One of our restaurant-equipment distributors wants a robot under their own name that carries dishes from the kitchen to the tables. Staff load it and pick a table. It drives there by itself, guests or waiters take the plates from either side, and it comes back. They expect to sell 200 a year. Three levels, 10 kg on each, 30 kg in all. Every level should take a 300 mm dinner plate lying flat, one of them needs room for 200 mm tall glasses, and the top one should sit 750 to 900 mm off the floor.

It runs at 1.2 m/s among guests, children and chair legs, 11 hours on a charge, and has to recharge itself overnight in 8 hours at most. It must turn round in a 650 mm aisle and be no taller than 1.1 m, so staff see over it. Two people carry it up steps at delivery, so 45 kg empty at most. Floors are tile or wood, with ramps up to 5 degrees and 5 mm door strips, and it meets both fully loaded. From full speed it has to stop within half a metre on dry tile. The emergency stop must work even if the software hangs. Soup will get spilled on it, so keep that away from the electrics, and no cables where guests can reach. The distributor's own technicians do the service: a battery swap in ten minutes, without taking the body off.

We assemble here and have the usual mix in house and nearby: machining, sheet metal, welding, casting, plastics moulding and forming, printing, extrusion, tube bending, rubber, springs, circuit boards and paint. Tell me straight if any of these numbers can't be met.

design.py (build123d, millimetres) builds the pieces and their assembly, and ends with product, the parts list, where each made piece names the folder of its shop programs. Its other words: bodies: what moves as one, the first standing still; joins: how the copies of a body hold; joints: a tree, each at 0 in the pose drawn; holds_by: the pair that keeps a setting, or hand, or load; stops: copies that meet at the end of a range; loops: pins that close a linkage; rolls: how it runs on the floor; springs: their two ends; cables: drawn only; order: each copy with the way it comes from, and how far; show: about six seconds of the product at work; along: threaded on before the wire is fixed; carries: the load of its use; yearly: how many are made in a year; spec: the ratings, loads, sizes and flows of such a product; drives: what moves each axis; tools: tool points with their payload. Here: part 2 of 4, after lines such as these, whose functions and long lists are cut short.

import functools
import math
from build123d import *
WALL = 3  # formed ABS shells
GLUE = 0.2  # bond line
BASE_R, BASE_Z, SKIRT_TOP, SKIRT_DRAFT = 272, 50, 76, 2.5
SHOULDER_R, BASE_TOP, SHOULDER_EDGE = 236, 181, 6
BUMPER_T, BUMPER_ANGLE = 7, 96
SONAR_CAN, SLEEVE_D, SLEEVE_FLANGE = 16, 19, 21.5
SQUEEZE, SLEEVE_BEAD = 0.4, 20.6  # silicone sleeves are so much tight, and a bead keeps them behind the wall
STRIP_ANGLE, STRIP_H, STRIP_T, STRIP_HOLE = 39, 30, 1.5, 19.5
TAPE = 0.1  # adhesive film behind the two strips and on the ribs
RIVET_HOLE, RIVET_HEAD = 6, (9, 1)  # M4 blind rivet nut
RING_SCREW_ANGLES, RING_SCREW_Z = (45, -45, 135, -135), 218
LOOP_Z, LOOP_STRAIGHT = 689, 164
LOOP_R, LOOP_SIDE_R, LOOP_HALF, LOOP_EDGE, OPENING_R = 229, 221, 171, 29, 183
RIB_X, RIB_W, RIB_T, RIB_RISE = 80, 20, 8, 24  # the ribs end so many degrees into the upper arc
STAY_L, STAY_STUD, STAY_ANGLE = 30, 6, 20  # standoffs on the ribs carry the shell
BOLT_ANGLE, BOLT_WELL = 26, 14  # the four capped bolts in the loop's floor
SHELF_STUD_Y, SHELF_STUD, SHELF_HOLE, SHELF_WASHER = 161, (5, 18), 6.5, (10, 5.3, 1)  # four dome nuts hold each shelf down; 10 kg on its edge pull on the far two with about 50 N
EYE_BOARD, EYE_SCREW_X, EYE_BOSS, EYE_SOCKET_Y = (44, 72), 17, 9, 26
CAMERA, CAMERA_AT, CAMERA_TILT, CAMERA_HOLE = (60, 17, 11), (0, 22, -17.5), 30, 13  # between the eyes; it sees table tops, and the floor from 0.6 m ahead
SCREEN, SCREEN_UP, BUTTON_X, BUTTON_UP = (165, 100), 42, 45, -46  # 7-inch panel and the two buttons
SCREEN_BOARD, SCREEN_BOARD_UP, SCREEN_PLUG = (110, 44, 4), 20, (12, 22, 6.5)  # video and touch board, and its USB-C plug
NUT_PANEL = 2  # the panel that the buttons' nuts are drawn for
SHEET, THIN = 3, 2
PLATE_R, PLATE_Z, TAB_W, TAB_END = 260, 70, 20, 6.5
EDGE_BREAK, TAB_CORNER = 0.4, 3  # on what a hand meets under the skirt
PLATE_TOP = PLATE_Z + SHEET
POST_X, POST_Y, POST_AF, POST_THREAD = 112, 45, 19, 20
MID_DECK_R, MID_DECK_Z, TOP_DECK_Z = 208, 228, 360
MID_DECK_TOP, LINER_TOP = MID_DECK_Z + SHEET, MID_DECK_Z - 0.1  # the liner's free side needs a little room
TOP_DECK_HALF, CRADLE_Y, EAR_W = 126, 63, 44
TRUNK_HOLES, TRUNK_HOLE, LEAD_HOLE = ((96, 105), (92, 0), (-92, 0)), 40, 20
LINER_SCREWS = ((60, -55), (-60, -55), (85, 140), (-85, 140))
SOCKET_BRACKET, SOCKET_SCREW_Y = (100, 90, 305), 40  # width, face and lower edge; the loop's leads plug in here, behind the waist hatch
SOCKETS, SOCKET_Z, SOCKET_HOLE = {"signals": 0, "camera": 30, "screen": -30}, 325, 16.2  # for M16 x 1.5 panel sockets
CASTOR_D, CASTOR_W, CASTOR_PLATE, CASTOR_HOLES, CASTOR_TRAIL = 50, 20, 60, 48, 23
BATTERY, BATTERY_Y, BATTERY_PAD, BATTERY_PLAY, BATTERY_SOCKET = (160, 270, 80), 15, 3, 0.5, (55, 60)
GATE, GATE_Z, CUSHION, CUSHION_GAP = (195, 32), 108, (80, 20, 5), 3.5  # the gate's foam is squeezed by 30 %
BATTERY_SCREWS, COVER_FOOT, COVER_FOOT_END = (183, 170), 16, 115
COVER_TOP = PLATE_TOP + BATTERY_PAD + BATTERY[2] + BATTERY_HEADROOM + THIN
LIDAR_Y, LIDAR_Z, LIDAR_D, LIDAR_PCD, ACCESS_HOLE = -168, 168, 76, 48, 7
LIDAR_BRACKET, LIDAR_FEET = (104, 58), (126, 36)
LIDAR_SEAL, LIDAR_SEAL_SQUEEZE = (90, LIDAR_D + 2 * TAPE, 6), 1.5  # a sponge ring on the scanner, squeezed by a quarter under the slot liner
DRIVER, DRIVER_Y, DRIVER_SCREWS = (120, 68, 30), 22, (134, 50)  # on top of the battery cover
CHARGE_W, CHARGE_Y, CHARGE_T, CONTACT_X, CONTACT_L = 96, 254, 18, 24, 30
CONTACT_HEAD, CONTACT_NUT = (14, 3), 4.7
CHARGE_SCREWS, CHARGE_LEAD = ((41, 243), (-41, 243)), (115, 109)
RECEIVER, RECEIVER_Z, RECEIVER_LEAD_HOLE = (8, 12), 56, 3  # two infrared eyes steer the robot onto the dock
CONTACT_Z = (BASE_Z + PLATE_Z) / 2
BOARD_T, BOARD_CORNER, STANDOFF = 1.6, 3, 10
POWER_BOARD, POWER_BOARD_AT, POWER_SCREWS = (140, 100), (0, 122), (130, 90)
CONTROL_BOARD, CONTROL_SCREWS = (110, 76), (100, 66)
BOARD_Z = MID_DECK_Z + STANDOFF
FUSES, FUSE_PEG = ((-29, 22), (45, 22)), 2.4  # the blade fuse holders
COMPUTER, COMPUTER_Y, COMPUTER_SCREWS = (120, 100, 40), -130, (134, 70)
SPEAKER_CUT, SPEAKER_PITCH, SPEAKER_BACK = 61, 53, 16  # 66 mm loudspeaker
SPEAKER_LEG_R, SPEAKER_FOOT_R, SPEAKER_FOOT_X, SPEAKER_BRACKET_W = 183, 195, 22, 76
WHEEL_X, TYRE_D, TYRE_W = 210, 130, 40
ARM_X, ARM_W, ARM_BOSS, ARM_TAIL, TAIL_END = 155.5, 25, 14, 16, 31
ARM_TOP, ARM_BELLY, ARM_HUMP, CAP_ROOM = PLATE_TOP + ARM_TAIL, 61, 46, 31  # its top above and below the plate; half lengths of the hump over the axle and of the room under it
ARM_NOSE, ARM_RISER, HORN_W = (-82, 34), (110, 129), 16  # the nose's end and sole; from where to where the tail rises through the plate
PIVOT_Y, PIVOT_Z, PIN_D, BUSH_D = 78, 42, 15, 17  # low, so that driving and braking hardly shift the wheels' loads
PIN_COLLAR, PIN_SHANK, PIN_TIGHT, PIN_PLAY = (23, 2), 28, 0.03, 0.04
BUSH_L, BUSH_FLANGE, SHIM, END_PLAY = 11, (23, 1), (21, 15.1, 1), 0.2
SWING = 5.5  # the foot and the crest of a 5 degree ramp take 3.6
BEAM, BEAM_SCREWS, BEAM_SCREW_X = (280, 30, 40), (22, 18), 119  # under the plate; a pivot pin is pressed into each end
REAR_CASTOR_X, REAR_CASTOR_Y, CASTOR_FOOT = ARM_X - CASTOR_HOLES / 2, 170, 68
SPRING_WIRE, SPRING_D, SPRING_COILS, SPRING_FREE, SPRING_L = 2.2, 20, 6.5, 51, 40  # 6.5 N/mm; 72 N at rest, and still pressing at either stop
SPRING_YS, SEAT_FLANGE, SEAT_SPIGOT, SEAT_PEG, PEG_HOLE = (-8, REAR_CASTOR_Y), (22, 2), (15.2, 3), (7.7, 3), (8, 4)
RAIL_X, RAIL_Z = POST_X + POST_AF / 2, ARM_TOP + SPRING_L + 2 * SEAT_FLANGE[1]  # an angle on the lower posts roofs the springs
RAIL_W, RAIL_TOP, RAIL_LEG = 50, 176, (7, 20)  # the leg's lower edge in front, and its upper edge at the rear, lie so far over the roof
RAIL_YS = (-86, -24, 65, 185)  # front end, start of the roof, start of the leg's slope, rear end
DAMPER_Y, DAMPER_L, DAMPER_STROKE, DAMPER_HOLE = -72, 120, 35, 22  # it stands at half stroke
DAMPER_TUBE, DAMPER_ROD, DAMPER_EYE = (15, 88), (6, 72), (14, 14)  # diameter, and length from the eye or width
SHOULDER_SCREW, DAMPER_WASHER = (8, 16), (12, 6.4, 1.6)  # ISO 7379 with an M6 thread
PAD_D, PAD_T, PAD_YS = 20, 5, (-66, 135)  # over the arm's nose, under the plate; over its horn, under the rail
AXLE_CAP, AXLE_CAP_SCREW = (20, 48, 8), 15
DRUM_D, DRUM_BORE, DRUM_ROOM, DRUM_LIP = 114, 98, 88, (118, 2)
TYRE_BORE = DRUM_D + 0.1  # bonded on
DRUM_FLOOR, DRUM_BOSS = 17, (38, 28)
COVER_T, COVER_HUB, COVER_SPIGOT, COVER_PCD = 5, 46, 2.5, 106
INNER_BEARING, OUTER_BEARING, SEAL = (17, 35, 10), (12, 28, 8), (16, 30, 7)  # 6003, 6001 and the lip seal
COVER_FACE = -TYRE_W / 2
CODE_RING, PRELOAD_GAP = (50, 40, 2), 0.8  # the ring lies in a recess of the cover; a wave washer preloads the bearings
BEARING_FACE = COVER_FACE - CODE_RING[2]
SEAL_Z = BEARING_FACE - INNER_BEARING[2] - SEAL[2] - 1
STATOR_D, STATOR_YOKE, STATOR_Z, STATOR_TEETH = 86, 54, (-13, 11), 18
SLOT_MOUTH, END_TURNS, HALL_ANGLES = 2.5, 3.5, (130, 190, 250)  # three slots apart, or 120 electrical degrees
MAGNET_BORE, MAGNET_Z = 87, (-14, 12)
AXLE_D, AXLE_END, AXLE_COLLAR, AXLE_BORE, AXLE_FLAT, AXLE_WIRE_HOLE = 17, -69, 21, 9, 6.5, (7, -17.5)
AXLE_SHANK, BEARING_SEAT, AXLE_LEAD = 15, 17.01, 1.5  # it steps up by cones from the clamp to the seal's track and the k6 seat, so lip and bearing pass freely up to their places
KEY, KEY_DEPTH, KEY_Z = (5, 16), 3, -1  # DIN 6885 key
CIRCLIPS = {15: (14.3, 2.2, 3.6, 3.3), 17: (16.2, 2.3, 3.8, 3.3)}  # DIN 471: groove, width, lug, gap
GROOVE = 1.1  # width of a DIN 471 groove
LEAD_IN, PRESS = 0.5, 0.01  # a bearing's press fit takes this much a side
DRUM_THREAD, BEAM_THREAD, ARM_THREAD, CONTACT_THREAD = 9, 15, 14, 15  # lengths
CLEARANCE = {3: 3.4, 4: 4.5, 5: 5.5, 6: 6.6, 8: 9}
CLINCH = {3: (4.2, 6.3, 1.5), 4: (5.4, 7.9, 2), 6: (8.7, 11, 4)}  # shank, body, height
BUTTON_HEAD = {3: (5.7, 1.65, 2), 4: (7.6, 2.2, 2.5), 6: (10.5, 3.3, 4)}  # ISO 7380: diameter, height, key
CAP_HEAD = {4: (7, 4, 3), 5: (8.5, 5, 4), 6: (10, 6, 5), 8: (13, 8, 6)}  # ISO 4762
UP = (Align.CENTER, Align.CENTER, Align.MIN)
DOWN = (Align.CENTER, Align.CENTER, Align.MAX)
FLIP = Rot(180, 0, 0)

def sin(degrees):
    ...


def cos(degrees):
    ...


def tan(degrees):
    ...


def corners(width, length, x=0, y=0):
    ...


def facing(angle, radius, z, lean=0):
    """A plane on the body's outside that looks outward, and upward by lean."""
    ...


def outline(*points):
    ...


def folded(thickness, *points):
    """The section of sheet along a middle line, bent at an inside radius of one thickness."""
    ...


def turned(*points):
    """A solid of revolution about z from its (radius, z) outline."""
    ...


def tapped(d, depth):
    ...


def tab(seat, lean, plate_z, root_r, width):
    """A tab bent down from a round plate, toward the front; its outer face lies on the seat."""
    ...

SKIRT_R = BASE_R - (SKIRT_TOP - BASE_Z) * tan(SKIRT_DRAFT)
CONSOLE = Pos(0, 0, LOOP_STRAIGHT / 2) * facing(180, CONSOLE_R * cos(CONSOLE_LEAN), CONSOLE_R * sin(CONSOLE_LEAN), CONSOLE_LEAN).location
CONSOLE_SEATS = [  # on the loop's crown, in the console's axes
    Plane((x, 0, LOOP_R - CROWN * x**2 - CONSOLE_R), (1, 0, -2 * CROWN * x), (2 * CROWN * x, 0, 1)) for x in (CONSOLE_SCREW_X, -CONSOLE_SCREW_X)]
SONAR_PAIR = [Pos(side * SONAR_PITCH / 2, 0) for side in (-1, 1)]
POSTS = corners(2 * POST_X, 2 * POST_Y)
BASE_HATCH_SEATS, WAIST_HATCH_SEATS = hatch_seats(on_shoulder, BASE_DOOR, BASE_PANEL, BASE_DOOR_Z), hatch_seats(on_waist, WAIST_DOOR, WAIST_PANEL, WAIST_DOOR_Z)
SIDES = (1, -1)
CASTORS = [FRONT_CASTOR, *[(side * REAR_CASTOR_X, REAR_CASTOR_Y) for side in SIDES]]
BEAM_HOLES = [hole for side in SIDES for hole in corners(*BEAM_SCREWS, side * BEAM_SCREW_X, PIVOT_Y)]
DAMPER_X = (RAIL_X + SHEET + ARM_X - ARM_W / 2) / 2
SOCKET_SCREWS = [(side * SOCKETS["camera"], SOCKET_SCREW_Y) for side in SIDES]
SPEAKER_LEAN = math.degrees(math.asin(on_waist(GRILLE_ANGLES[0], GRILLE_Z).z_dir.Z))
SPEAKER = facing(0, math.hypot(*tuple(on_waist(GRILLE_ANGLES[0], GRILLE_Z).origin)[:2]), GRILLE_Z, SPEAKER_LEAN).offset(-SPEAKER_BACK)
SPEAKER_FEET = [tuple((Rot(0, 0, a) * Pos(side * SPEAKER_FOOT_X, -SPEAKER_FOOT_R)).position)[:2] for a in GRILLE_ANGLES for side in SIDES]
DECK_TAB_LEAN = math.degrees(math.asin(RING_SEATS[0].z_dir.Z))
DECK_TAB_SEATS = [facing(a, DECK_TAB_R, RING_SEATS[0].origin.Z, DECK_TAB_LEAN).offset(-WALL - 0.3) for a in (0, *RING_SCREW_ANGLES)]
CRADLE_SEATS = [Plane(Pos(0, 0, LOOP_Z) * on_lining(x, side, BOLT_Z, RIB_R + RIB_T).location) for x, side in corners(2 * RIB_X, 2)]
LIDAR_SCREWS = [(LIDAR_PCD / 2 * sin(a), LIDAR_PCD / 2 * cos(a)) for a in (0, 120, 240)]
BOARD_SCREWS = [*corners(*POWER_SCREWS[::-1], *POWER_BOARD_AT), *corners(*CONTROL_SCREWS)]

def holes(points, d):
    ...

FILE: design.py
def make_mid_deck():
    with BuildPart() as deck:
        with BuildSketch(Plane.XY.offset(MID_DECK_Z)):
            Circle(MID_DECK_R)
            holes(POSTS, CLEARANCE[8])
            holes(TRUNK_HOLES, TRUNK_HOLE)
            holes([*LINER_SCREWS, *SPEAKER_FEET, *corners(*COMPUTER_SCREWS, 0, COMPUTER_Y)], CLINCH[4][0])
            holes(BOARD_SCREWS, CLINCH[3][0])
        extrude(amount=SHEET)
        front = tab(DECK_TAB_SEATS[0], DECK_TAB_LEAN, MID_DECK_Z, MID_DECK_R - 5, 16)
        add([Rot(0, 0, a) * front for a in RING_SCREW_ANGLES])
        with Locations(*DECK_TAB_SEATS[1:]):
            Cylinder(CLINCH[4][0] / 2, 3 * SHEET, mode=Mode.SUBTRACT)
    return deck.part


def make_top_deck():
    """A channel on the upper posts that roofs the controller; its four ears reach into the loop and lie under the ribs."""
    middle, y = CRADLE_SEATS[0].offset(-SHEET / 2).origin, CRADLE_Y - SHEET / 2
    rear = [(y, TOP_DECK_Z + SHEET / 2), (y, middle.Z - (middle.Y - y) * tan(BOLT_ANGLE)), (middle.Y + 14 * cos(BOLT_ANGLE), middle.Z + 14 * sin(BOLT_ANGLE))]
    lip = TOP_DECK_Z + 20
    with BuildPart() as deck:
        with BuildSketch(Plane.YZ):
            add(folded(SHEET, *[(-y, z) for y, z in rear[::-1]], *rear))
        extrude(amount=TOP_DECK_HALF, both=True)
        with BuildSketch(Plane.XZ) as waste:
            with Locations((0, lip)):
                Rectangle(4 * TOP_DECK_HALF, 100, align=(Align.CENTER, Align.MIN))
                with GridLocations(2 * RIB_X, 0, 2, 1):
                    Rectangle(EAR_W, 100, align=(Align.CENTER, Align.MIN), mode=Mode.SUBTRACT)
            fillet(waste.vertices().group_by(Axis.Y)[0], 5)
        extrude(amount=OPENING_R, both=True, mode=Mode.SUBTRACT)
        with BuildSketch(Plane.XY.offset(TOP_DECK_Z)):
            for points, d in ((POSTS, CLEARANCE[8]), (SOCKET_SCREWS, CLINCH[4][0])):
                with Locations(*points):
                    Circle(d / 2)
        extrude(amount=SHEET, mode=Mode.SUBTRACT)
        with Locations(*CRADLE_SEATS):
            Cylinder(CLINCH[6][0] / 2, 3 * SHEET, mode=Mode.SUBTRACT)
    return deck.part


SOCKET_SEATS = {name: facing(180, SOCKET_BRACKET[1], SOCKET_Z).location * Pos(-x, 0) for name, x in SOCKETS.items()}


def make_socket_bracket():
    (width, face, bottom), z = SOCKET_BRACKET, TOP_DECK_Z - THIN / 2
    with BuildPart() as bracket:
        with BuildSketch(Plane.YZ):
            add(folded(THIN, (SOCKET_SCREW_Y - 10, z), (face - THIN / 2, z), (face - THIN / 2, bottom)))
        extrude(amount=width / 2, both=True)
        fillet(bracket.edges().filter_by(Axis.Y).group_by(Axis.Z)[0] + bracket.edges().filter_by(Axis.Z).group_by(Axis.Y)[0], 4)
        with Locations(*SOCKET_SEATS.values()):
            Cylinder(SOCKET_HOLE / 2, 3 * THIN, mode=Mode.SUBTRACT)
        with Locations(*[(x, y, TOP_DECK_Z) for x, y in SOCKET_SCREWS]):
            Hole(CLEARANCE[4] / 2, THIN)
    return bracket.part


LOWER_POST, UPPER_POST, SHELL_POST = MID_DECK_Z - PLATE_TOP, TOP_DECK_Z - MID_DECK_TOP, BASE_TOP - WALL - PAD_T - PLATE_TOP
RAIL_THREAD = facing(0, POST_AF / 2, LOWER_POST / 2)  # M8, right through the middle, so that the post fits either way round


def post(length):
    with BuildPart() as bar:
        with BuildSketch():
            RegularPolygon(POST_AF / 2, 6, major_radius=False)
        extrude(amount=length)
        with Locations((0, 0, length), FLIP):
            tapped(8, POST_THREAD)
    return bar.part


def make_lower_post():
    with BuildPart() as bar:
        add(post(LOWER_POST))
        with Locations(RAIL_THREAD):
            Hole(4)
    return bar.part


def make_shell_post():
    with BuildPart() as bar:
        Cylinder(PAD_D / 2, SHELL_POST, align=UP)
        with Locations(FLIP):
            tapped(8, POST_THREAD)
    return bar.part


def make_upper_post():
    return post(UPPER_POST)


def hat(width, length, height, foot):
    """Thin sheet bent to a top, two legs and two feet that point outward along x."""
    x = (width - THIN) / 2
    right = [(x, height - THIN / 2), (x, THIN / 2), (width / 2 + foot, THIN / 2)]
    with BuildPart() as part:
        with BuildSketch(Plane.XZ):
            add(folded(THIN, *[(-x, z) for x, z in right[::-1]], *right))
        extrude(amount=length / 2, both=True)
        ends = part.edges().filter_by(Axis.Z).group_by(Axis.X)
        fillet(ends[0] + ends[-1], 4)
    return part.part


GATE_Y = BATTERY_Y + BATTERY[1] / 2 + CUSHION_GAP
GATE_SEAT = facing(180, GATE_Y, GATE_Z).location
GATE_SCREWS = [(side * BATTERY_SCREWS[0] / 2, 0) for side in SIDES]


def make_battery_cover():
    """A tunnel that is open to the rear, where two flanges take the gate."""
    width, height, end = BATTERY[0] + 2 * BATTERY_PLAY + 2 * THIN, COVER_TOP - PLATE_TOP, BATTERY[1] / 2 + THIN / 2
    leg, flange = (width - THIN) / 2, GATE_Y - BATTERY_Y - THIN / 2
    with BuildPart() as cover:
        add(hat(width, BATTERY[1] - 8, height, COVER_FOOT))
        with Locations((0, COVER_FOOT_END - BATTERY_Y)):  # the feet end before the rear castors
            Box(2 * width, BATTERY[1], 4 * THIN, align=(Align.CENTER, Align.MIN, Align.MIN), mode=Mode.SUBTRACT)
        with BuildSketch(Plane.YZ):  # the lip that the pack is pressed against
            add(folded(THIN, (-end, height - 20), (-end, height - THIN / 2), (0, height - THIN / 2)))
        extrude(amount=BATTERY[0] / 2 - 6, both=True)
        with BuildSketch(Plane.XY.offset(GATE_Z - PLATE_TOP)):
            add(folded(THIN, (leg, flange - 20), (leg, flange), (width / 2 + COVER_FOOT, flange)))
            mirror(about=Plane.YZ)
        extrude(amount=GATE[1] / 2, both=True)
        with Locations(*[Pos(0, -BATTERY_Y, -PLATE_TOP) * GATE_SEAT * Pos(screw) for screw in GATE_SCREWS]):
            Cylinder(CLINCH[4][0] / 2, 3 * THIN, mode=Mode.SUBTRACT)
        with BuildSketch(Plane.YZ):  # air windows
            with Locations(*[(y, height / 2) for y in (-60, 0, 60)]):
                RectangleRounded(40, 36, 10)
        extrude(amount=BATTERY[0], both=True, mode=Mode.SUBTRACT)
        with GridLocations(*BATTERY_SCREWS, 2, 2):
            Hole(CLEARANCE[4] / 2)
        with Locations(*[(x, y, height) for x, y in corners(*DRIVER_SCREWS, 0, DRIVER_Y - BATTERY_Y)]):
            Hole(CLINCH[4][0] / 2, THIN)
    return cover.part


def make_battery_gate():
    """It shuts the pack in; its two screws face the door."""
    with BuildPart() as gate:
        with BuildSketch():
            RectangleRounded(*GATE, 4)
            holes(GATE_SCREWS, CLEARANCE[4])
        extrude(amount=THIN)
    return gate.part


def make_cushion():
    with BuildPart() as pad:
        with BuildSketch():
            RectangleRounded(*CUSHION[:2], 4)
        extrude(amount=CUSHION[2])
    return pad.part


def make_battery_pad():
    with BuildPart() as pad:
        with BuildSketch():
            RectangleRounded(BATTERY[0] - 10, BATTERY[1] - 10, 10)
        extrude(amount=BATTERY_PAD)
    return pad.part


def make_scanner_bracket():
    with BuildPart() as bracket:
        add(hat(*LIDAR_BRACKET, LIDAR_Z - PLATE_TOP, 18))
        with GridLocations(*LIDAR_FEET, 2, 2):
            Hole(CLEARANCE[4] / 2)
        with Locations(*LIDAR_SCREWS):
            Hole(CLEARANCE[3] / 2)
    return bracket.part


def make_scanner_seal():
    """It is drawn into the slot liner by as much as it is squeezed."""
    return tube(*LIDAR_SEAL)


def make_speaker_bracket():
    middle, y, z = SPEAKER.offset(-THIN / 2).origin, THIN / 2 - SPEAKER_LEG_R, MID_DECK_TOP + THIN / 2
    end = middle + SPEAKER.y_dir * (SPEAKER_BRACKET_W / 2 - 2)
    with BuildPart() as bracket:
        with BuildSketch(Plane.YZ):
            add(folded(THIN, (-SPEAKER_FOOT_R - 8, z), (y, z), (y, middle.Z - (middle.Y - y) / tan(SPEAKER_LEAN)), (end.Y, end.Z)))
        extrude(amount=SPEAKER_BRACKET_W / 2, both=True)
        fillet([e for e in bracket.edges().filter_by(GeomType.LINE) if e.length < 2 * THIN and not z + THIN < e.center().Z < end.Z - THIN], 5)
        with Locations(SPEAKER):
            Cylinder(SPEAKER_CUT / 2, 3 * THIN, mode=Mode.SUBTRACT)
            with GridLocations(SPEAKER_PITCH, SPEAKER_PITCH, 2, 2):
                Cylinder(CLINCH[3][0] / 2, 3 * THIN, mode=Mode.SUBTRACT)
        with Locations(*[(side * SPEAKER_FOOT_X, -SPEAKER_FOOT_R, z) for side in SIDES]):
            Cylinder(CLEARANCE[4] / 2, 2 * THIN, mode=Mode.SUBTRACT)
    return bracket.part


RECEIVER_SEATS = [Location((x, CHARGE_Y + CHARGE_T, RECEIVER_Z), (-90, 0, 0)) for x, y in CHARGE_SCREWS]


def make_charging_block():
    with BuildPart() as block:
        with BuildSketch() as plan:
            with Locations((0, CHARGE_Y)):
                Rectangle(CHARGE_W, CHARGE_T, align=(Align.CENTER, Align.MIN))
            with Locations(*[(x, y + 6) for x, y in CHARGE_SCREWS]):
                Rectangle(CHARGE_W - 2 * CHARGE_SCREWS[0][0], 26)
            fillet(plan.vertices(), 2)
        extrude(amount=BASE_Z - PLATE_Z)
        with Locations(*CHARGE_SCREWS):
            Hole(2.5, 8)  # for heat-set inserts
        with Locations(*[Location((side * CONTACT_X, CHARGE_Y, CONTACT_Z - PLATE_Z), (90, 0, 0)) for side in SIDES]):
            Hole(CLEARANCE[5] / 2)
        with Locations(*[Pos(0, 0, -PLATE_Z) * seat for seat in RECEIVER_SEATS]):
            CounterBoreHole(RECEIVER_LEAD_HOLE / 2, RECEIVER[0] / 2 + GLUE, RECEIVER[1])
    return block.part


def make_charging_contact():
    with BuildPart() as contact:
        Cylinder(CONTACT_HEAD[0] / 2, CONTACT_HEAD[1], align=UP)
        Cylinder(2.5, CONTACT_L, align=DOWN)
        chamfer([contact.edges().sort_by(Axis.Z)[k] for k in (0, -1)], 0.5)
    return contact.part


def board(size, screws, pegs=()):
    with BuildPart() as laminate:
        with BuildSketch():
            RectangleRounded(*size, BOARD_CORNER)
            holes(screws, 3.2)
            if pegs:
                holes(pegs, FUSE_PEG)
        extrude(amount=BOARD_T)
    return laminate.part


def make_power_board():
    return board(POWER_BOARD, corners(*POWER_SCREWS), FUSES)


def make_controller_board():
    return board(CONTROL_BOARD, corners(*CONTROL_SCREWS))


def make_eye_board():
    return board(EYE_BOARD, [(side * EYE_SCREW_X, 0) for side in SIDES])


# ---------------------------------------------------------------- suspension
ARM_SOLE = TYRE_D / 2 - AXLE_FLAT + 0.3  # the cap bears on the axle's flat before it meets the arm
FROM_PIVOT = Pos(0, -PIVOT_Y, -PIVOT_Z)


def on_pad(y, z, swing):
    """The point of the arm that meets a pad under the height z, at y, when the arm has swung."""
    pivot = Vector(PIVOT_Y, PIVOT_Z)
    return pivot + (Vector(y, z - PAD_T) - pivot).rotate(Axis.Z, -swing)


def arm_profile():
    """The rocker, about its pivot: a nose under the plate, a hump over the axle, a belly under the plate, a horn under the rail, and the castor's tail."""
    tip, throat = (on_pad(y, PLATE_Z, -SWING) for y in (ARM_NOSE[0], -ARM_HUMP))
    horn = [on_pad(PAD_YS[1] + side * HORN_W / 2, RAIL_Z, SWING) for side in SIDES]
    keel, knee, end = PIVOT_Z - ARM_BOSS, ARM_SOLE - 10, REAR_CASTOR_Y + TAIL_END
    points = [  # each with its radius
        (tip, 2), ((tip.X, ARM_NOSE[1]), 6), ((-CAP_ROOM, ARM_NOSE[1]), 12), ((-CAP_ROOM, ARM_SOLE), 6.5), ((CAP_ROOM, ARM_SOLE), 6.5), ((CAP_ROOM, knee), 4),
        ((PIVOT_Y - ARM_BOSS, keel), 20), ((PIVOT_Y + ARM_BOSS, keel), 20), ((ARM_RISER[1], knee), 12), ((ARM_RISER[1], PLATE_TOP), 6.5), ((end, PLATE_TOP), 2), ((end, ARM_TOP), 2),
        ((horn[0].X, ARM_TOP), 6.5), (horn[0], 2), (horn[1], 2), ((ARM_RISER[0], PLATE_TOP), 12), ((ARM_RISER[0], ARM_BELLY), 6.5), ((ARM_HUMP, ARM_BELLY), 6.5),
        ((ARM_HUMP, ARM_TOP), 20), ((throat.X, ARM_TOP), 20), (throat, 6.5)]
    with BuildSketch() as profile:
        add(outline(*[point for point, radius in points]))
        for point, radius in points:
            fillet(profile.vertices().sort_by_distance(point)[0], radius)
        with Locations((0, TYRE_D / 2 - AXLE_SHANK)):
            SlotCenterToCenter(2 * AXLE_SHANK, AXLE_SHANK + 0.05, rotation=90, mode=Mode.SUBTRACT)
    return Pos(-PIVOT_Y, -PIVOT_Z) * profile.sketch


CAP_THREADS = [FROM_PIVOT * Pos(0, side * AXLE_CAP_SCREW, ARM_SOLE) * FLIP for side in SIDES]
TAIL_THREADS = [FROM_PIVOT * Pos(0, REAR_CASTOR_Y + side * CASTOR_HOLES / 2, PLATE_TOP) * FLIP for side in SIDES]
PEG_HOLES = [FROM_PIVOT * Pos(0, y, ARM_TOP) for y in SPRING_YS]
NOSE_THREAD = Plane((ARM_W / 2, DAMPER_Y - PIVOT_Y, 0), z_dir=(1, 0, 0))  # right through, so that one arm serves both sides


def make_swing_arm():
    with BuildPart() as arm:
        with BuildSketch(Plane.YZ):
            add(arm_profile())
            Circle(BUSH_D / 2, mode=Mode.SUBTRACT)
        extrude(amount=ARM_W / 2, both=True)
        chamfer(arm.faces().filter_by(Plane.YZ).edges(), EDGE_BREAK)
        with Locations(*CAP_THREADS):
            tapped(5, ARM_THREAD)
        with Locations(TAIL_THREADS[0], NOSE_THREAD):
            Hole(3)
        with Locations(TAIL_THREADS[1]):
            tapped(6, ARM_THREAD)
        with Locations(*PEG_HOLES):
            Hole(PEG_HOLE[0] / 2, PEG_HOLE[1])
    return arm.part


RAIL_SCREWS, DAMPER_TOP = [(side * POST_Y, PLATE_TOP + LOWER_POST / 2) for side in SIDES], (DAMPER_Y, PIVOT_Z + DAMPER_L)


def make_left_spring_rail():
    """Its leg is screwed to two lower posts and carries the damper; its roof takes both springs and the rear stop pad."""
    (front, roof, slope, rear), x, z = RAIL_YS, RAIL_X + SHEET / 2, RAIL_Z + SHEET / 2
    under, over = (RAIL_Z + edge for edge in RAIL_LEG)
    with BuildPart() as rail:
        with BuildSketch(Plane.XZ):
            add(folded(SHEET, (x, RAIL_TOP), (x, z), (RAIL_X + RAIL_W, z)))
        extrude(amount=rear, both=True)
        with BuildSketch(Plane.YZ) as side:
            add(outline((roof, RAIL_Z), (rear, RAIL_Z), (rear, over), (slope, RAIL_TOP), (front, RAIL_TOP), (front, under), (roof, under)))
            fillet([v for v in side.vertices() if v.Y > under or v.X < roof], 5)
            holes(RAIL_SCREWS, CLEARANCE[8])
            holes([DAMPER_TOP], CLEARANCE[6])
        extrude(amount=RAIL_X + RAIL_W, mode=Mode.INTERSECT)
        fillet(rail.edges().filter_by(Axis.Z).group_by(Axis.X)[-1], 10)
        with Locations(*[(ARM_X, y) for y in SPRING_YS]):
            Hole(PEG_HOLE[0] / 2)
    return rail.part


def make_right_spring_rail():
    with BuildPart() as rail:
        add(make_left_spring_rail())
        mirror(about=Plane.YZ, mode=Mode.REPLACE)
    return rail.part


SEAT_TOP = SEAT_FLANGE[1] + SEAT_SPIGOT[1]
SEAT_ABOVE = [(SEAT_SPIGOT[0] / 2 - 1, SEAT_TOP), (SEAT_SPIGOT[0] / 2, SEAT_TOP - 1), (SEAT_SPIGOT[0] / 2, SEAT_FLANGE[1]), (SEAT_FLANGE[0] / 2, SEAT_FLANGE[1])]
SEAT_BELOW = [(SEAT_PEG[0] / 2 - 1, -SEAT_PEG[1]), (SEAT_PEG[0] / 2, 1 - SEAT_PEG[1]), (SEAT_PEG[0] / 2, 0), (SEAT_FLANGE[0] / 2, 0)]


def make_spring_seat():
    with BuildPart() as seat:
        add(turned((0, SEAT_TOP), *SEAT_ABOVE, *SEAT_BELOW[::-1], (0, -SEAT_PEG[1])))
    return seat.part


def make_arm_spring():
    return tube(SPRING_D, SPRING_D - 2 * SPRING_WIRE, SPRING_L)


FOOT_NUTS, FOOT_SCREWS = ([(x, side * CASTOR_HOLES / 2) for side in SIDES] for x in (-CASTOR_HOLES / 2, CASTOR_HOLES / 2))


def make_castor_foot():
    """It backs the rear castor's plate, whose outer screws go into the arm."""
    with BuildPart() as foot:
        with BuildSketch():
            RectangleRounded(CASTOR_FOOT, CASTOR_FOOT, 6)
            holes(FOOT_NUTS, CLINCH[6][0])
            holes(FOOT_SCREWS, CLEARANCE[6])
        extrude(amount=SHEET)
    return foot.part


PIN_SEATS = [Plane((side * BEAM[0] / 2, 0, PIVOT_Z - PLATE_Z), z_dir=(side, 0, 0)) for side in SIDES]
BEAM_THREADS, PIN_HOLE = [Pos(x, y - PIVOT_Y) for x, y in BEAM_HOLES], PIN_SHANK + 2


def make_cross_beam():
    with BuildPart() as beam:
        Box(*BEAM, align=DOWN)
        with Locations(*BEAM_THREADS):
            tapped(5, BEAM_THREAD)
        with Locations(*PIN_SEATS):
            CounterSinkHole(PIN_D / 2, PIN_D / 2 + LEAD_IN, PIN_HOLE, 90)
    return beam.part


def axle_cap_blank():
    with BuildPart() as blank:
        with BuildSketch():
            RectangleRounded(*AXLE_CAP[:2], 3)
        extrude(amount=AXLE_CAP[2])
    return blank.part


def make_axle_cap():
    with BuildPart() as cap:
        add(axle_cap_blank())
        with GridLocations(0, 2 * AXLE_CAP_SCREW, 1, 2):
            Hole(CLEARANCE[5] / 2)
    return cap.part


SHIM_AT = ARM_X - BEAM[0] / 2 + ARM_W / 2 + BUSH_FLANGE[1] + END_PLAY  # along the pin, from the beam's end
PIN_GROOVE = SHIM_AT + SHIM[2]
PIN_END, SHANK_R, JOURNAL_R = PIN_GROOVE + 3.3, (PIN_D + PIN_TIGHT) / 2, (PIN_D - PIN_PLAY) / 2
PIN_INBOARD = [(SHANK_R - LEAD_IN, -PIN_SHANK), (SHANK_R, 2 - PIN_SHANK), (SHANK_R, 0), (PIN_COLLAR[0] / 2, 0)]
PIN_OUTBOARD = [(JOURNAL_R - LEAD_IN, PIN_END), (JOURNAL_R, PIN_END - LEAD_IN), (JOURNAL_R, PIN_COLLAR[1]), (PIN_COLLAR[0] / 2, PIN_COLLAR[1])]


def make_pivot_pin():
    with BuildPart() as pin:
        add(turned((0, -PIN_SHANK), *PIN_INBOARD, *PIN_OUTBOARD[::-1], (0, PIN_END)))
        with Locations((0, 0, PIN_GROOVE)):
            Cylinder(PIN_D, GROOVE, align=UP, mode=Mode.SUBTRACT)
            Cylinder(CIRCLIPS[PIN_D][0] / 2, GROOVE, align=UP)
    return pin.part


def tube(outside, bore, length):
    with BuildPart() as ring:
        Cylinder(outside / 2, length, align=UP)
        Hole(bore / 2)
    return ring.part


def make_stop_pad():
    with BuildPart() as pad:
        Cylinder(PAD_D / 2, PAD_T, align=UP)
    return pad.part


# ---------------------------------------------------------------- hub motor
AXLE_TIP, AXLE_SHOULDER, JOURNAL = DRUM_FLOOR + OUTER_BEARING[2], DRUM_FLOOR - PRELOAD_GAP, OUTER_BEARING[0] - 0.01  # the drum's bearing slides on its g6 journal
BEARING_END, TRACK_Z = BEARING_FACE - INNER_BEARING[2], SEAL_Z - LEAD_IN
AXLE_INBOARD = [(AXLE_SHANK / 2 - LEAD_IN, AXLE_END), (AXLE_SHANK / 2, AXLE_END + AXLE_LEAD), (AXLE_SHANK / 2, TRACK_Z - AXLE_LEAD), (SEAL[0] / 2, TRACK_Z), (SEAL[0] / 2, BEARING_END - AXLE_LEAD),
                (BEARING_SEAT / 2, BEARING_END), (BEARING_SEAT / 2, BEARING_FACE), (AXLE_COLLAR / 2, BEARING_FACE), (AXLE_COLLAR / 2, STATOR_Z[0])]
AXLE_OUTBOARD = [(JOURNAL / 2 - LEAD_IN, AXLE_TIP), (JOURNAL / 2, AXLE_TIP - LEAD_IN), (JOURNAL / 2, AXLE_SHOULDER), (AXLE_D / 2 - LEAD_IN, AXLE_SHOULDER), (AXLE_D / 2, AXLE_SHOULDER - LEAD_IN), (AXLE_D / 2, STATOR_Z[0])]
AXLE_BORE_END, AXLE_FLAT_Z, AXLE_FLAT_L = AXLE_WIRE_HOLE[1] + AXLE_WIRE_HOLE[0] / 2, ARM_X - WHEEL_X, AXLE_CAP[0] + 0.4
RIM_R, DRUM_RIM = DRUM_LIP[0] / 2, TYRE_W / 2 + DRUM_LIP[1]
DRUM_INSIDE = [(DRUM_BORE / 2 + LEAD_IN, COVER_FACE), (DRUM_BORE / 2, COVER_FACE + LEAD_IN), (DRUM_BORE / 2, MAGNET_Z[1]), (DRUM_ROOM / 2, MAGNET_Z[1]), (DRUM_ROOM / 2, DRUM_FLOOR),
               (OUTER_BEARING[1] / 2 + LEAD_IN, DRUM_FLOOR), (OUTER_BEARING[1] / 2 - PRESS, DRUM_FLOOR + LEAD_IN), (OUTER_BEARING[1] / 2 - PRESS, AXLE_TIP), (12, AXLE_TIP), (12, AXLE_TIP + 1)]
DRUM_TREAD = [(DRUM_D / 2 - LEAD_IN, COVER_FACE), (DRUM_D / 2, COVER_FACE + LEAD_IN), (DRUM_D / 2, TYRE_W / 2), (RIM_R - EDGE_BREAK, TYRE_W / 2), (RIM_R, TYRE_W / 2 + EDGE_BREAK)]
DRUM_BACK = [(DRUM_BOSS[0] / 2 - 1, DRUM_BOSS[1]), (DRUM_BOSS[0] / 2, DRUM_BOSS[1] - 1), (DRUM_BOSS[0] / 2, DRUM_RIM), (RIM_R - EDGE_BREAK, DRUM_RIM), (RIM_R, DRUM_RIM - EDGE_BREAK)]
SPIGOT_END = COVER_FACE + COVER_SPIGOT
COVER_INSIDE = [(DRUM_ROOM / 2, SPIGOT_END), (DRUM_ROOM / 2, COVER_FACE), (CODE_RING[0] / 2 + 0.03, COVER_FACE), (CODE_RING[0] / 2 + 0.03, BEARING_FACE), (INNER_BEARING[1] / 2 + LEAD_IN, BEARING_FACE),
                (INNER_BEARING[1] / 2 - PRESS, BEARING_FACE - LEAD_IN), (INNER_BEARING[1] / 2 - PRESS, BEARING_END), (SEAL[1] / 2, BEARING_END)]

SEAL_SEAT = [(SEAL[1] / 2 + LEAD_IN, SEAL_Z), (SEAL[1] / 2, SEAL_Z + LEAD_IN)]
COVER_RIM = [(DRUM_BORE / 2 - LEAD_IN, SPIGOT_END), (DRUM_BORE / 2 - 0.02, SPIGOT_END - LEAD_IN), (DRUM_BORE / 2 - 0.02, COVER_FACE), (RIM_R - EDGE_BREAK, COVER_FACE), (RIM_R, COVER_FACE - EDGE_BREAK)]
COVER_BACK = [(COVER_HUB / 2 - 1, SEAL_Z), (COVER_HUB / 2, SEAL_Z + 1), (COVER_HUB / 2, COVER_FACE - COVER_T), (RIM_R - EDGE_BREAK, COVER_FACE - COVER_T), (RIM_R, COVER_FACE - COVER_T + EDGE_BREAK)]
COVER_SCREWS = [(COVER_PCD / 2 * cos(a), COVER_PCD / 2 * sin(a)) for a in range(0, 360, 60)]


def make_axle():
    with BuildPart() as axle:
        add(turned((0, AXLE_END), *AXLE_INBOARD, *AXLE_OUTBOARD[::-1], (0, AXLE_TIP)))
        with Locations((0, 0, STATOR_Z[1])):
            Cylinder(AXLE_D, GROOVE, align=UP, mode=Mode.SUBTRACT)
            Cylinder(CIRCLIPS[AXLE_D][0] / 2, GROOVE, align=UP)
        with Locations((0, 0, AXLE_END)):  # the motor's lead leaves through the axle
            Cylinder(AXLE_BORE / 2, AXLE_BORE_END - AXLE_END, align=UP, mode=Mode.SUBTRACT)
        with BuildSketch(Plane.YZ):
            with Locations((0, AXLE_WIRE_HOLE[1])):
                Circle(AXLE_WIRE_HOLE[0] / 2)
        extrude(amount=AXLE_D, mode=Mode.SUBTRACT)
        with BuildSketch(Plane.YZ.offset(AXLE_D / 2 - KEY_DEPTH)):
            with Locations((0, KEY_Z)):
                SlotOverall(KEY[1], KEY[0], rotation=90)
        extrude(amount=AXLE_D, mode=Mode.SUBTRACT)
        with Locations((AXLE_FLAT + AXLE_D / 2, 0, AXLE_FLAT_Z)):  # takes the motor's torque into the cap
            Box(AXLE_D, AXLE_D, AXLE_FLAT_L, mode=Mode.SUBTRACT)
    return axle.part


def make_drum():
    with BuildPart() as drum:
        add(turned(*DRUM_TREAD, *DRUM_BACK[::-1], (0, DRUM_BOSS[1]), (0, DRUM_INSIDE[-1][1]), *DRUM_INSIDE[::-1]))
        with Locations(*[Pos(x, y, COVER_FACE) * FLIP for x, y in COVER_SCREWS]):
            tapped(4, DRUM_THREAD)
    return drum.part


def make_motor_cover():
    with BuildPart() as cover:
        add(turned(*COVER_RIM, *COVER_BACK[::-1], *SEAL_SEAT, *COVER_INSIDE[::-1]))
        with Locations(*COVER_SCREWS):
            Hole(CLEARANCE[4] / 2)
    return cover.part


def make_tyre():
    with BuildPart() as tyre:
        Cylinder(TYRE_D / 2, TYRE_W)
        fillet(tyre.edges().filter_by(GeomType.CIRCLE), 5)
        Hole(TYRE_BORE / 2)
    return tyre.part


# ---------------------------------------------------------------- bought units
def stator_teeth():
    with BuildSketch() as teeth:
        Circle(STATOR_D / 2)
        Circle(STATOR_D / 2 - 2.5, mode=Mode.SUBTRACT)
        with PolarLocations(STATOR_D / 2, STATOR_TEETH, 180 / STATOR_TEETH):
            Rectangle(8, SLOT_MOUTH, mode=Mode.SUBTRACT)
        with PolarLocations((STATOR_D + STATOR_YOKE) / 4 - 1, STATOR_TEETH):
            Rectangle((STATOR_D - STATOR_YOKE) / 2, 4.5)
        Circle(STATOR_YOKE / 2)
    return teeth.sketch


@functools.cache
def make_stator():
    with BuildPart() as stator:
        with BuildSketch(Plane.XY.offset(STATOR_Z[0])):
            add(stator_teeth())
            Circle(AXLE_D / 2, mode=Mode.SUBTRACT)
            Rectangle(AXLE_D / 2 + 2.3, KEY[0], align=(Align.MIN, Align.CENTER), mode=Mode.SUBTRACT)
        extrude(amount=STATOR_Z[1] - STATOR_Z[0])
    return stator.part


def make_windings():
    middle, length = sum(STATOR_Z) / 2, STATOR_Z[1] - STATOR_Z[0]
    with BuildPart() as windings:
        with BuildSketch(*[Plane(Rot(0, 0, 360 * k / STATOR_TEETH) * Plane.YZ.offset(STATOR_YOKE / 2 + 1).location) for k in range(STATOR_TEETH)]):
            with Locations((0, middle)):
                RectangleRounded(9, length + 2 * END_TURNS, END_TURNS)
                Rectangle(4.5, length, mode=Mode.SUBTRACT)
        extrude(amount=11.5)
        add(Pos(0, 0, STATOR_Z[1] + 0.5) * tube(STATOR_YOKE + 5, STATOR_YOKE - 2, 2))  # star point and phase links
    return windings.part


def make_magnet_ring():
    with BuildPart() as ring:
        with BuildSketch(Plane.XY.offset(MAGNET_Z[0])):
            Circle(DRUM_BORE / 2 - 0.03)
            Circle(MAGNET_BORE / 2, mode=Mode.SUBTRACT)
            with PolarLocations(MAGNET_BORE / 2, 20):
                Rectangle(5, 1.5, mode=Mode.SUBTRACT)
        extrude(amount=MAGNET_Z[1] - MAGNET_Z[0])
    return ring.part


HALL_Z = STATOR_Z[0] - END_TURNS - BOARD_T


def make_hall_board():
    """The axle's collar centres it, and its three Hall chips clock it: they stand in the mouths of the slots and read the rotor's own magnets.
    The chip on its back only counts the code ring's pulses, so the ring and the cover may sit at any angle."""
    with BuildPart() as sensor:
        with BuildSketch(Plane.XY.offset(HALL_Z)):
            Circle(STATOR_D / 2)
            Circle(AXLE_COLLAR / 2 + 0.05, mode=Mode.SUBTRACT)
            add(outline((0, 0), (STATOR_D, -STATOR_D * tan(55)), (STATOR_D, STATOR_D * tan(55))), mode=Mode.SUBTRACT)  # the wires pass here
        extrude(amount=BOARD_T)
        with Locations(*[Rot(0, 0, a) * Pos(STATOR_D / 2 - 1.2, 0, HALL_Z) for a in HALL_ANGLES]):
            Box(1.5, SLOT_MOUTH - 0.1, 9, align=UP)
        with Locations((-(CODE_RING[0] + CODE_RING[1]) / 4, 0, HALL_Z)):
            Box(4, 5, 1, align=DOWN)
    return sensor.part


def make_wave_washer():
    """At its working height; free, it stands 1.4 high."""
    thickness, turns = 0.25, range(0, 360, 10)
    wave = (PRELOAD_GAP - thickness) / 2
    rims = [Edge.make_spline([(d / 2 * cos(a), d / 2 * sin(a), wave * (1 + cos(3 * a))) for a in turns], periodic=True) for d in (OUTER_BEARING[0] + 0.2, AXLE_D)]
    with BuildPart() as washer:
        extrude(Face.make_surface_from_curves(*rims), amount=thickness, dir=(0, 0, 1))
    return washer.part


def bearing_ring(size, inner):
    bore, outside, width = size
    race = bore + 0.32 * (outside - bore)
    return tube(race, bore, width) if inner else tube(outside, race + 0.2, width)


def make_shaft_seal():
    r, big, w = SEAL[0] / 2, SEAL[1] / 2, SEAL[2]
    return turned((big - 0.5, 0), (big, 0.7), (big, w), (big - 1.7, w), (big - 1.7, 2), (r + 2.1, 2), (r + 2.1, w - 0.4), (r + 1.6, w - 0.4), (r, 5), (r + 1.5, 0))


def make_key():
    with BuildPart() as key:
        with BuildSketch():
            SlotOverall(KEY[1], KEY[0])
        extrude(amount=KEY[0])
    return key.part


def make_circlip(shaft):
    groove, width, lug, gap = CIRCLIPS[shaft]
    with BuildPart() as ring:
        with BuildSketch():
            with Locations((0, 0.2 * width)):
                Circle(groove / 2 + 0.8 * width)
            Rectangle(gap + 2 * lug, groove / 2 + lug - 0.5, align=(Align.CENTER, Align.MAX))
            Circle(groove / 2, mode=Mode.SUBTRACT)
            Rectangle(gap, groove, align=(Align.CENTER, Align.MAX), mode=Mode.SUBTRACT)
        extrude(amount=1)
    return ring.part


def flanged(outside, bore, length, flange, thickness):
    return turned((bore / 2, thickness), (flange / 2, thickness), (flange / 2, 0), (outside / 2, 0), (outside / 2, -length), (bore / 2, -length))


def make_arm_bush():
    return flanged(BUSH_D, PIN_D, BUSH_L, *BUSH_FLANGE)


def damper_end(length):
    """An eye about x, with a stem of the rod's diameter hanging from it."""
    with BuildPart() as end:
        Cylinder(DAMPER_EYE[0] / 2, DAMPER_EYE[1], rotation=(0, 90, 0))
        Cylinder(DAMPER_ROD[0] / 2, length, align=DOWN)
        Cylinder(SHOULDER_SCREW[0] / 2 + 0.05, DAMPER_EYE[1], rotation=(0, 90, 0), mode=Mode.SUBTRACT)
    return end.part


def make_damper_tube():
    (d, length), neck = DAMPER_TUBE, 12
    with BuildPart() as damper:
        with Locations((0, 0, -length)):
            Cylinder(d / 2, length - neck, align=UP)
            fillet(damper.edges().filter_by(GeomType.CIRCLE), 1.5)
            Cylinder(DAMPER_ROD[0] / 2 + 0.05, length - neck - 6, align=UP, mode=Mode.SUBTRACT)
        add(damper_end(neck))
    return damper.part


def make_damper_rod():
    return damper_end(DAMPER_ROD[1])


def make_shoulder_screw():
    r, length = SHOULDER_SCREW[0] / 2, SHOULDER_SCREW[1]
    with BuildPart() as screw:
        add(turned((0, length + 5.5), (6, length + 5.5), (6.5, length + 5), (6.5, length), (r, length), (r, 0), (2.3, 0), (2.3, -2.6), (3, -2.6), (3, -10.4), (2.4, -11), (0, -11)))
        add(socket(4, length + 5.5, 3.3), mode=Mode.SUBTRACT)
    return screw.part


def make_sonar_sleeve():
    bore, neck, behind = (SONAR_CAN - SQUEEZE) / 2, (SLEEVE_D + SQUEEZE) / 2, -WALL - STRIP_T - 0.5
    with BuildPart() as sleeve:
        add(turned((bore, 1.5), (SLEEVE_FLANGE / 2, 1.5), (SLEEVE_FLANGE / 2, 0), (neck, 0), (neck, behind), (SLEEVE_BEAD / 2, behind), (SLEEVE_D / 2 - 0.5, -8), (bore, -8)))
        fillet(sleeve.edges().group_by(Axis.Z)[-1].sort_by(SortBy.RADIUS)[-1], 1)
    return sleeve.part


def make_sonar():
    with BuildPart() as sonar:
        with Locations(*[can * Pos(0, 0, 1.5) for can in SONAR_PAIR]):
            Cylinder(SONAR_CAN / 2, 12, align=DOWN)
            Hole(SONAR_CAN / 2 - 2.5, 1)
        with Locations((0, 0, -10.5)):
            Box(44, 20, BOARD_T, align=DOWN)
            Box(12, 6, 8, align=DOWN)  # socket
    return sonar.part


def make_bump_strip():
    with BuildPart() as strip:
        with BuildSketch(facing(90 - BUMPER_ANGLE, 0, 0).rotated((0, 0, 180))) as section:
            add(outline((BASE_R + TAPE, BASE_Z), (SKIRT_R + BUMPER_T, BASE_Z), (SKIRT_R + BUMPER_T, SKIRT_TOP), (SKIRT_R + TAPE, SKIRT_TOP)))
            fillet(section.vertices().group_by(Axis.X)[-1], 3)
        revolve(axis=Axis.Z, revolution_arc=2 * BUMPER_ANGLE)
    return strip.part


def make_castor_plate():
    with BuildPart() as plate:
        with BuildSketch():
            RectangleRounded(CASTOR_PLATE, CASTOR_PLATE, 5)
            holes(corners(CASTOR_HOLES, CASTOR_HOLES), 6.2)
        extrude(amount=-2)
        add(turned((0, -2), (14.4, -2), (18.4, -5.6), (4, -5.6), (4, -12.2), (5.8, -12.2), (3.6, -14), (0, -14)))  # upper race and king pin
    return plate.part


CASTOR_AXLE = Location((-CASTOR_TRAIL, 0, CASTOR_D / 2 - PLATE_Z), (90, 0, 0))


def make_castor_fork():
    with BuildPart() as fork:
        with BuildSketch(Plane.YZ):
            with Locations((0, -10 - PLATE_Z)):
                RectangleRounded(29, 2 * PLATE_Z, 5)
                RectangleRounded(25, 2 * PLATE_Z - 4, 3, mode=Mode.SUBTRACT)
        extrude(amount=CASTOR_D, both=True)
        with BuildSketch(Plane.XZ):
            with Locations((CASTOR_AXLE.position.X, CASTOR_AXLE.position.Z)):
                Circle(7.8)
            with Locations((0, -14)):
                Rectangle(40, 8)
            make_hull()
        extrude(amount=CASTOR_D, both=True, mode=Mode.INTERSECT)
        add(turned((0, -10), (20, -10), (18.4, -6), (0, -6)))  # lower race
        Cylinder(4.1, 44, mode=Mode.SUBTRACT)
        with Locations(CASTOR_AXLE):
            Cylinder(3, 38.6)
        for side in SIDES:  # the axle's head and nut
            with BuildSketch(Plane(CASTOR_AXLE).offset(side * 14.5)):
                RegularPolygon(4.8, 6, major_radius=False)
            extrude(amount=side * 3.9)
    return fork.part


def make_castor_wheel():
    with BuildPart() as wheel:
        with Locations(CASTOR_AXLE):
            Cylinder(CASTOR_D / 2, CASTOR_W)
            fillet(wheel.edges().filter_by(GeomType.CIRCLE), 3.2)
            with Locations((0, 0, CASTOR_W / 2), (0, 0, -CASTOR_W / 2)):
                Cylinder(19, 1.2, mode=Mode.SUBTRACT)
                Cylinder(16.5, 12, mode=Mode.SUBTRACT)
            Cylinder(7.4, 24.6)
            Hole(3.1)
    return wheel.part


def make_battery():
    with BuildPart() as pack:
        Box(*BATTERY, align=UP)
        fillet(pack.edges(), 4)
        with Locations((BATTERY_SOCKET[0], BATTERY[1] / 2, BATTERY_SOCKET[1])):
            Box(22, 10, 12)  # XT60 socket
        with BuildSketch(Plane.XY.offset(BATTERY_SOCKET[1])):  # pull handle
            with Locations((-20, BATTERY[1] / 2)):
                RectangleRounded(60, 32, 8)
                RectangleRounded(54, 26, 5, mode=Mode.SUBTRACT)
        extrude(amount=6, both=True)
    return pack.part


def finned_case(size, screws, fins):
    """An aluminium case on a flange with four screw holes."""
    with BuildPart() as case:
        with BuildSketch():
            RectangleRounded(screws[0] + 12, size[1], 3)
            holes(corners(*screws), CLEARANCE[4])
        extrude(amount=2)
        Box(*size, align=UP)
        with Locations((0, 0, size[2])):
            with GridLocations(0, 6, 1, fins):
                Box(size[0], 3, 10, mode=Mode.SUBTRACT)
    return case.part


DRIVER_PLUGS, DRIVER_PLUG_Z = {"left motor": (DRIVER[0] / 2, 0), "right motor": (-DRIVER[0] / 2, 0), "supply": (40, DRIVER[1] / 2), "enable": (10, DRIVER[1] / 2), "controller": (-40, -DRIVER[1] / 2)}, 15
COMPUTER_PORTS = {name: 17 * k for k, name in enumerate(("left speaker", "scanner", "camera", "controller", "screen", "supply", "right speaker"), -3)}


def make_motor_driver():
    with BuildPart() as driver:
        add(finned_case(DRIVER, DRIVER_SCREWS, 6))
        with Locations(*[(x, y, DRIVER_PLUG_Z) for x, y in DRIVER_PLUGS.values()]):
            Box(16, 16, 10)
    return driver.part


def make_computer():
    with BuildPart() as computer:
        add(finned_case(COMPUTER, COMPUTER_SCREWS, 15))
        with Locations(*[(x, -COMPUTER[1] / 2, 18) for x in COMPUTER_PORTS.values()]):
            Box(13, 8, 8)
        with Locations((COMPUTER[0] / 2 + 3, 0, 12)):
            Cylinder(4.5, 60, align=UP)  # Wi-Fi aerial
    return computer.part


def make_scanner():
    with BuildPart() as scanner:
        add(turned((0, 0), (LIDAR_D / 2, 0), (LIDAR_D / 2, 18), (35, 20), (35, 24), (34, 24), (34, 34), (35, 34), (35, 38), (32, 41), (0, 41)))
        with Locations(*[Pos(x, y) * FLIP for x, y in LIDAR_SCREWS]):
            Hole(1.5, 6)
    return scanner.part


def make_speaker():
    with BuildPart() as speaker:
        with BuildSketch():
            RectangleRounded(66, 66, 10)
            holes(corners(SPEAKER_PITCH, SPEAKER_PITCH), 3.6)
            Circle(29, mode=Mode.SUBTRACT)
        extrude(amount=0.8)
        add(turned((0, -33), (22.5, -33), (22.5, -19), (25.5, -19), (30, 0), (30, 2), (25, 2), (9.5, -15), (0, -12)))  # magnet, basket and cone
        with Locations((0, -24, -19)):
            Box(10, 10, 2, align=DOWN)  # solder tags
    return speaker.part


SCREEN_PLUG_END = (BUTTON_X, SCREEN_BOARD_UP - SCREEN_BOARD[1] / 2 - SCREEN_PLUG[1], -7.2 - SCREEN_PLUG[2] / 2)


def make_screen():
    with BuildPart() as screen:
        with BuildSketch():
            RectangleRounded(SCREEN[0] + 12, SCREEN[1] + 10, 4)
        extrude(amount=2)
        Box(*SCREEN, 7, align=DOWN)
        with Locations((0, SCREEN_BOARD_UP, -7)):
            Box(*SCREEN_BOARD, align=DOWN)
        with Locations(SCREEN_PLUG_END):  # it lies over a hole in the loop shell
            Box(*SCREEN_PLUG, align=(Align.CENTER, Align.MIN, Align.CENTER))
    return screen.part


def make_camera():
    with BuildPart() as camera:
        with BuildSketch():
            RectangleRounded(*CAMERA[:2], 3)
        extrude(amount=CAMERA[2])
        with Locations(*[(x, 0, CAMERA[2]) for x in (-20, 0, 20)]):  # two lenses and the projector
            Hole(4, 0.5)
    return camera.part


def make_dock_receiver():
    with BuildPart() as receiver:
        Cylinder(RECEIVER[0] / 2, RECEIVER[1], align=DOWN)
        fillet(receiver.edges().sort_by(Axis.Z)[-1], 2)
    return receiver.part


def make_panel_socket():
    return turned((0, -15), (8, -15), (8, 0), (10, 0), (10, 4), (6, 4), (6, -5), (0, -5))


def make_socket_nut():
    with BuildPart() as nut:
        add(socket(19, -NUT_PANEL, 3))
        Hole(8)
    return nut.part


def make_stay():
    with BuildPart() as standoff:
        add(socket(7, STAY_L, STAY_L))
        Cylinder(2, STAY_STUD, align=DOWN)
        with Locations((0, 0, STAY_L)):
            Hole(2, 8)
    return standoff.part


def make_bolt_cap():
    head, skirt = BUTTON_HEAD[6][0] / 2 + 0.1, (BOLT_WELL + 2 * SQUEEZE) / 2
    return turned((0, 1.5), (skirt, 1.5), (skirt + 2, 0.5), (skirt + 2, 0), (skirt, 0), (skirt, -2.3), (skirt - 0.5, -2.8), (head, -2.8), (head, 0.5), (0, 0.5))


def make_shelf_stud():
    with BuildPart() as stud:
        Cylinder(SHELF_STUD[0] / 2, SHELF_STUD[1], align=UP)
        chamfer(stud.edges().sort_by(Axis.Z)[-1], 0.6)
    return stud.part


def make_dome_nut():
    with BuildPart() as nut:
        Cylinder(3.8, 10, align=UP)
        fillet(nut.edges().sort_by(Axis.Z)[-1], 3.6)
        add(socket(8, 4, 4))
        Cylinder(SHELF_STUD[0] / 2, 6, align=UP, mode=Mode.SUBTRACT)
    return nut.part


def make_stop_body():
    return turned((0, -13), (11, -13), (11, 0), (14.75, 0), (14.75, 10), (13.75, 11), (9.2, 11), (9.2, 5.2), (0, 5.2))


def make_stop_head():
    with BuildPart() as head:
        with Locations((0, 0, 20)):
            Cylinder(15, 19, align=UP)
        fillet(head.edges().group_by(Axis.Z)[-1], 9)
        with Locations((0, 0, 10.2)):
            Cylinder(9.1, 12, align=UP)
    return head.part


def make_stop_contacts():
    with BuildPart() as contacts:
        with Locations((0, 0, -13)):
            Box(29.5, 29.5, 6, align=DOWN)
            with GridLocations(10, 0, 2, 1):
                Box(9.7, 38, 34, align=DOWN)
        with GridLocations(10, 38, 2, 2):  # wire entries
            with Locations((0, 0, -39)):
                Box(4.5, 12, 4.5, mode=Mode.SUBTRACT)
    return contacts.part


def make_stop_nut():
    with BuildPart() as nut:
        with BuildSketch(Plane.XY.offset(-NUT_PANEL)):
            Circle(14.5)
            with PolarLocations(14.5, 12):
                Circle(1.45, mode=Mode.SUBTRACT)
            Circle(11, mode=Mode.SUBTRACT)
        extrude(amount=-6)
    return nut.part


def make_button_nut():
    with BuildPart() as nut:
        add(socket(18, -NUT_PANEL, 3))
        Hole(8)
    return nut.part


def make_button_body():
    with BuildPart() as body:
        add(turned((0, -26), (7, -26), (7, -15), (8, -15), (8, 0), (9, 0), (9, 1.2), (8.2, 2), (6.1, 2), (6.1, -3), (0, -3)))
        with Locations((-4, 0, -26), (4, 0, -26)):
            Box(0.5, 2.8, 7, align=DOWN)
    return body.part


def make_button_cap():
    with BuildPart() as cap:
        with Locations((0, 0, -0.5)):
            Cylinder(6, 2.8, align=UP)
    return cap.part


def make_grommet(hole, bore, flange):
    r, big = hole / 2, flange / 2
    with BuildPart() as grommet:
        add(turned((bore / 2, 2), (big, 2), (big, 0), (r, 0), (r, -SHEET), (big, -SHEET), (big, -SHEET - 2), (bore / 2, -SHEET - 2)))
        fillet(grommet.edges().filter_by(GeomType.CIRCLE).group_by(SortBy.RADIUS)[-1], 0.8)
    return grommet.part


def make_ring_terminal():
    with BuildPart() as terminal:
        with BuildSketch():
            Circle(4.5)
            Rectangle(9, 4, align=(Align.MIN, Align.CENTER))
            Circle(2.65, mode=Mode.SUBTRACT)
        extrude(amount=0.8)
        with Locations(Location((10, 0, 2.2), (0, 90, 0))):
            Cylinder(2.1, 7)
    return terminal.part


def socket(key, z, depth):
    with BuildPart() as hollow:
        with BuildSketch(Plane.XY.offset(z)):
            RegularPolygon(key / 2, 6, major_radius=False)
        extrude(amount=-depth)
    return hollow.part


def make_button_screw(d, length):
    head, height, key = BUTTON_HEAD[d]
    with BuildPart() as screw:
        with BuildSketch(Plane.XZ):
            with BuildLine():
                Polyline((0.3 * head, height), (0, height), (0, -length), (d / 2 - 0.4, -length), (d / 2, 0.4 - length), (d / 2, 0), (head / 2, 0), (head / 2, 0.15 * height))
                RadiusArc((head / 2, 0.15 * height), (0.3 * head, height), -head / 2)
            make_face()
        revolve(axis=Axis.Z)
        add(socket(key, height, 0.6 * height), mode=Mode.SUBTRACT)
    return screw.part


def make_cap_screw(d, length):
    head, height, key = CAP_HEAD[d]
    with BuildPart() as screw:
        add(turned((0, height), (head / 2 - 0.4, height), (head / 2, height - 0.4), (head / 2, 0), (d / 2, 0), (d / 2, 0.5 - length), (d / 2 - 0.5, -length), (0, -length)))
        add(socket(key, height, 0.55 * height), mode=Mode.SUBTRACT)
    return screw.part


def make_stud(d, length):
    with BuildPart() as stud:
        Cylinder(d / 2, length, align=DOWN)
    return stud.part


def make_tapping_screw():
    return turned((0, 2.4), (1.8, 2.4), (2.75, 1.4), (2.75, 0), (1.45, 0), (1.45, -7.2), (0.3, -9.5), (0, -9.5))


def make_clinch_nut(d):
    shank, body, height = CLINCH[d]
    return flanged(shank, d, 0.9, body, height)


def make_rivet_nut():
    """As set: its neck has folded to a collar behind the wall."""
    r, (head, height), behind = RIVET_HOLE / 2 - 0.05, RIVET_HEAD, -WALL - 0.3
    return turned((2.35, height), (head / 2, height), (head / 2, 0), (r, 0), (r, behind), (4, behind), (4, behind - 0.9), (r, behind - 0.9), (r, -8.7), (2, -8.7), (2, -4.2), (2.35, -4.2))


def make_insert():
    return turned((2, 0), (2.5, 0), (2.5, -6), (2, -6))


def make_nut(d, across, height):
    with BuildPart() as nut:
        add(socket(across, height, height))
        Hole(d / 2)
    return nut.part


# ---------------------------------------------------------------- places of the copies
def at(points, z, turn=Location()):
    return [Pos(x, y, z) * turn for x, y in points]


def sunk(planes, depth, turn=Location()):
    return [plane.offset(-depth).location * turn for plane in planes]


def within(places, *inner):
    return [place * spot for place in places for spot in inner]


LOOP = Pos(0, 0, LOOP_Z)
HUBS = [Plane((side * WHEEL_X, 0, TYRE_D / 2), (0, 0, -1), (side, 0, 0)).location for side in SIDES]
PIVOTS = [Pos(side * ARM_X, PIVOT_Y, PIVOT_Z) for side in SIDES]
ALONG_X = Rot(0, 90, 0)
PINS = [Pos(0, PIVOT_Y, PLATE_Z) * seat.location for seat in PIN_SEATS]
SPRINGS = at([(side * ARM_X, y) for side in SIDES for y in SPRING_YS], ARM_TOP + SEAT_FLANGE[1])
STOP_PADS = [Pos(side * ARM_X, y, z - PAD_T) for side in SIDES for y, z in zip(PAD_YS, (PLATE_Z, RAIL_Z))]
DAMPER_HEADS, DAMPER_FEET = (at([(side * DAMPER_X, DAMPER_Y) for side in SIDES], z) for z in (DAMPER_TOP[1], PIVOT_Z))
RAIL_HOLES, RAIL_EYES = ([Pos(side * (RAIL_X + SHEET), y, z) * Rot(0, side * 90, 0) for side in SIDES for y, z in spots] for spots in (RAIL_SCREWS, [DAMPER_TOP]))
NOSE_EYES = [Pos(side * (ARM_X - ARM_W / 2), DAMPER_Y, PIVOT_Z) * Rot(0, -side * 90, 0) for side in SIDES]
CAPS = [Pos(side * ARM_X, 0, TYRE_D / 2 - AXLE_FLAT - AXLE_CAP[2]) for side in SIDES]
FEET = [Pos(x, y, PLATE_Z) * Rot(0, 0, 90 - 90 * side) for (x, y), side in zip(CASTORS[1:], SIDES)]
DRIVER_AT = Pos(0, DRIVER_Y, COVER_TOP)
DRIVER_HOLES, GATE_HOLES = within([DRIVER_AT], *at(corners(*DRIVER_SCREWS), 0)), within([GATE_SEAT], *at(GATE_SCREWS, 0))
POWER_AT, CONTROL_AT, COMPUTER_AT = Pos(*POWER_BOARD_AT, BOARD_Z) * Rot(0, 0, -90), Pos(0, 0, BOARD_Z), Pos(0, COMPUTER_Y, MID_DECK_TOP) * Rot(0, 0, 180)
RIVET_SEATS = [*BASE_HATCH_SEATS, *WAIST_HATCH_SEATS, *[Plane(LOOP * CONSOLE * seat.location) for seat in CONSOLE_SEATS]]
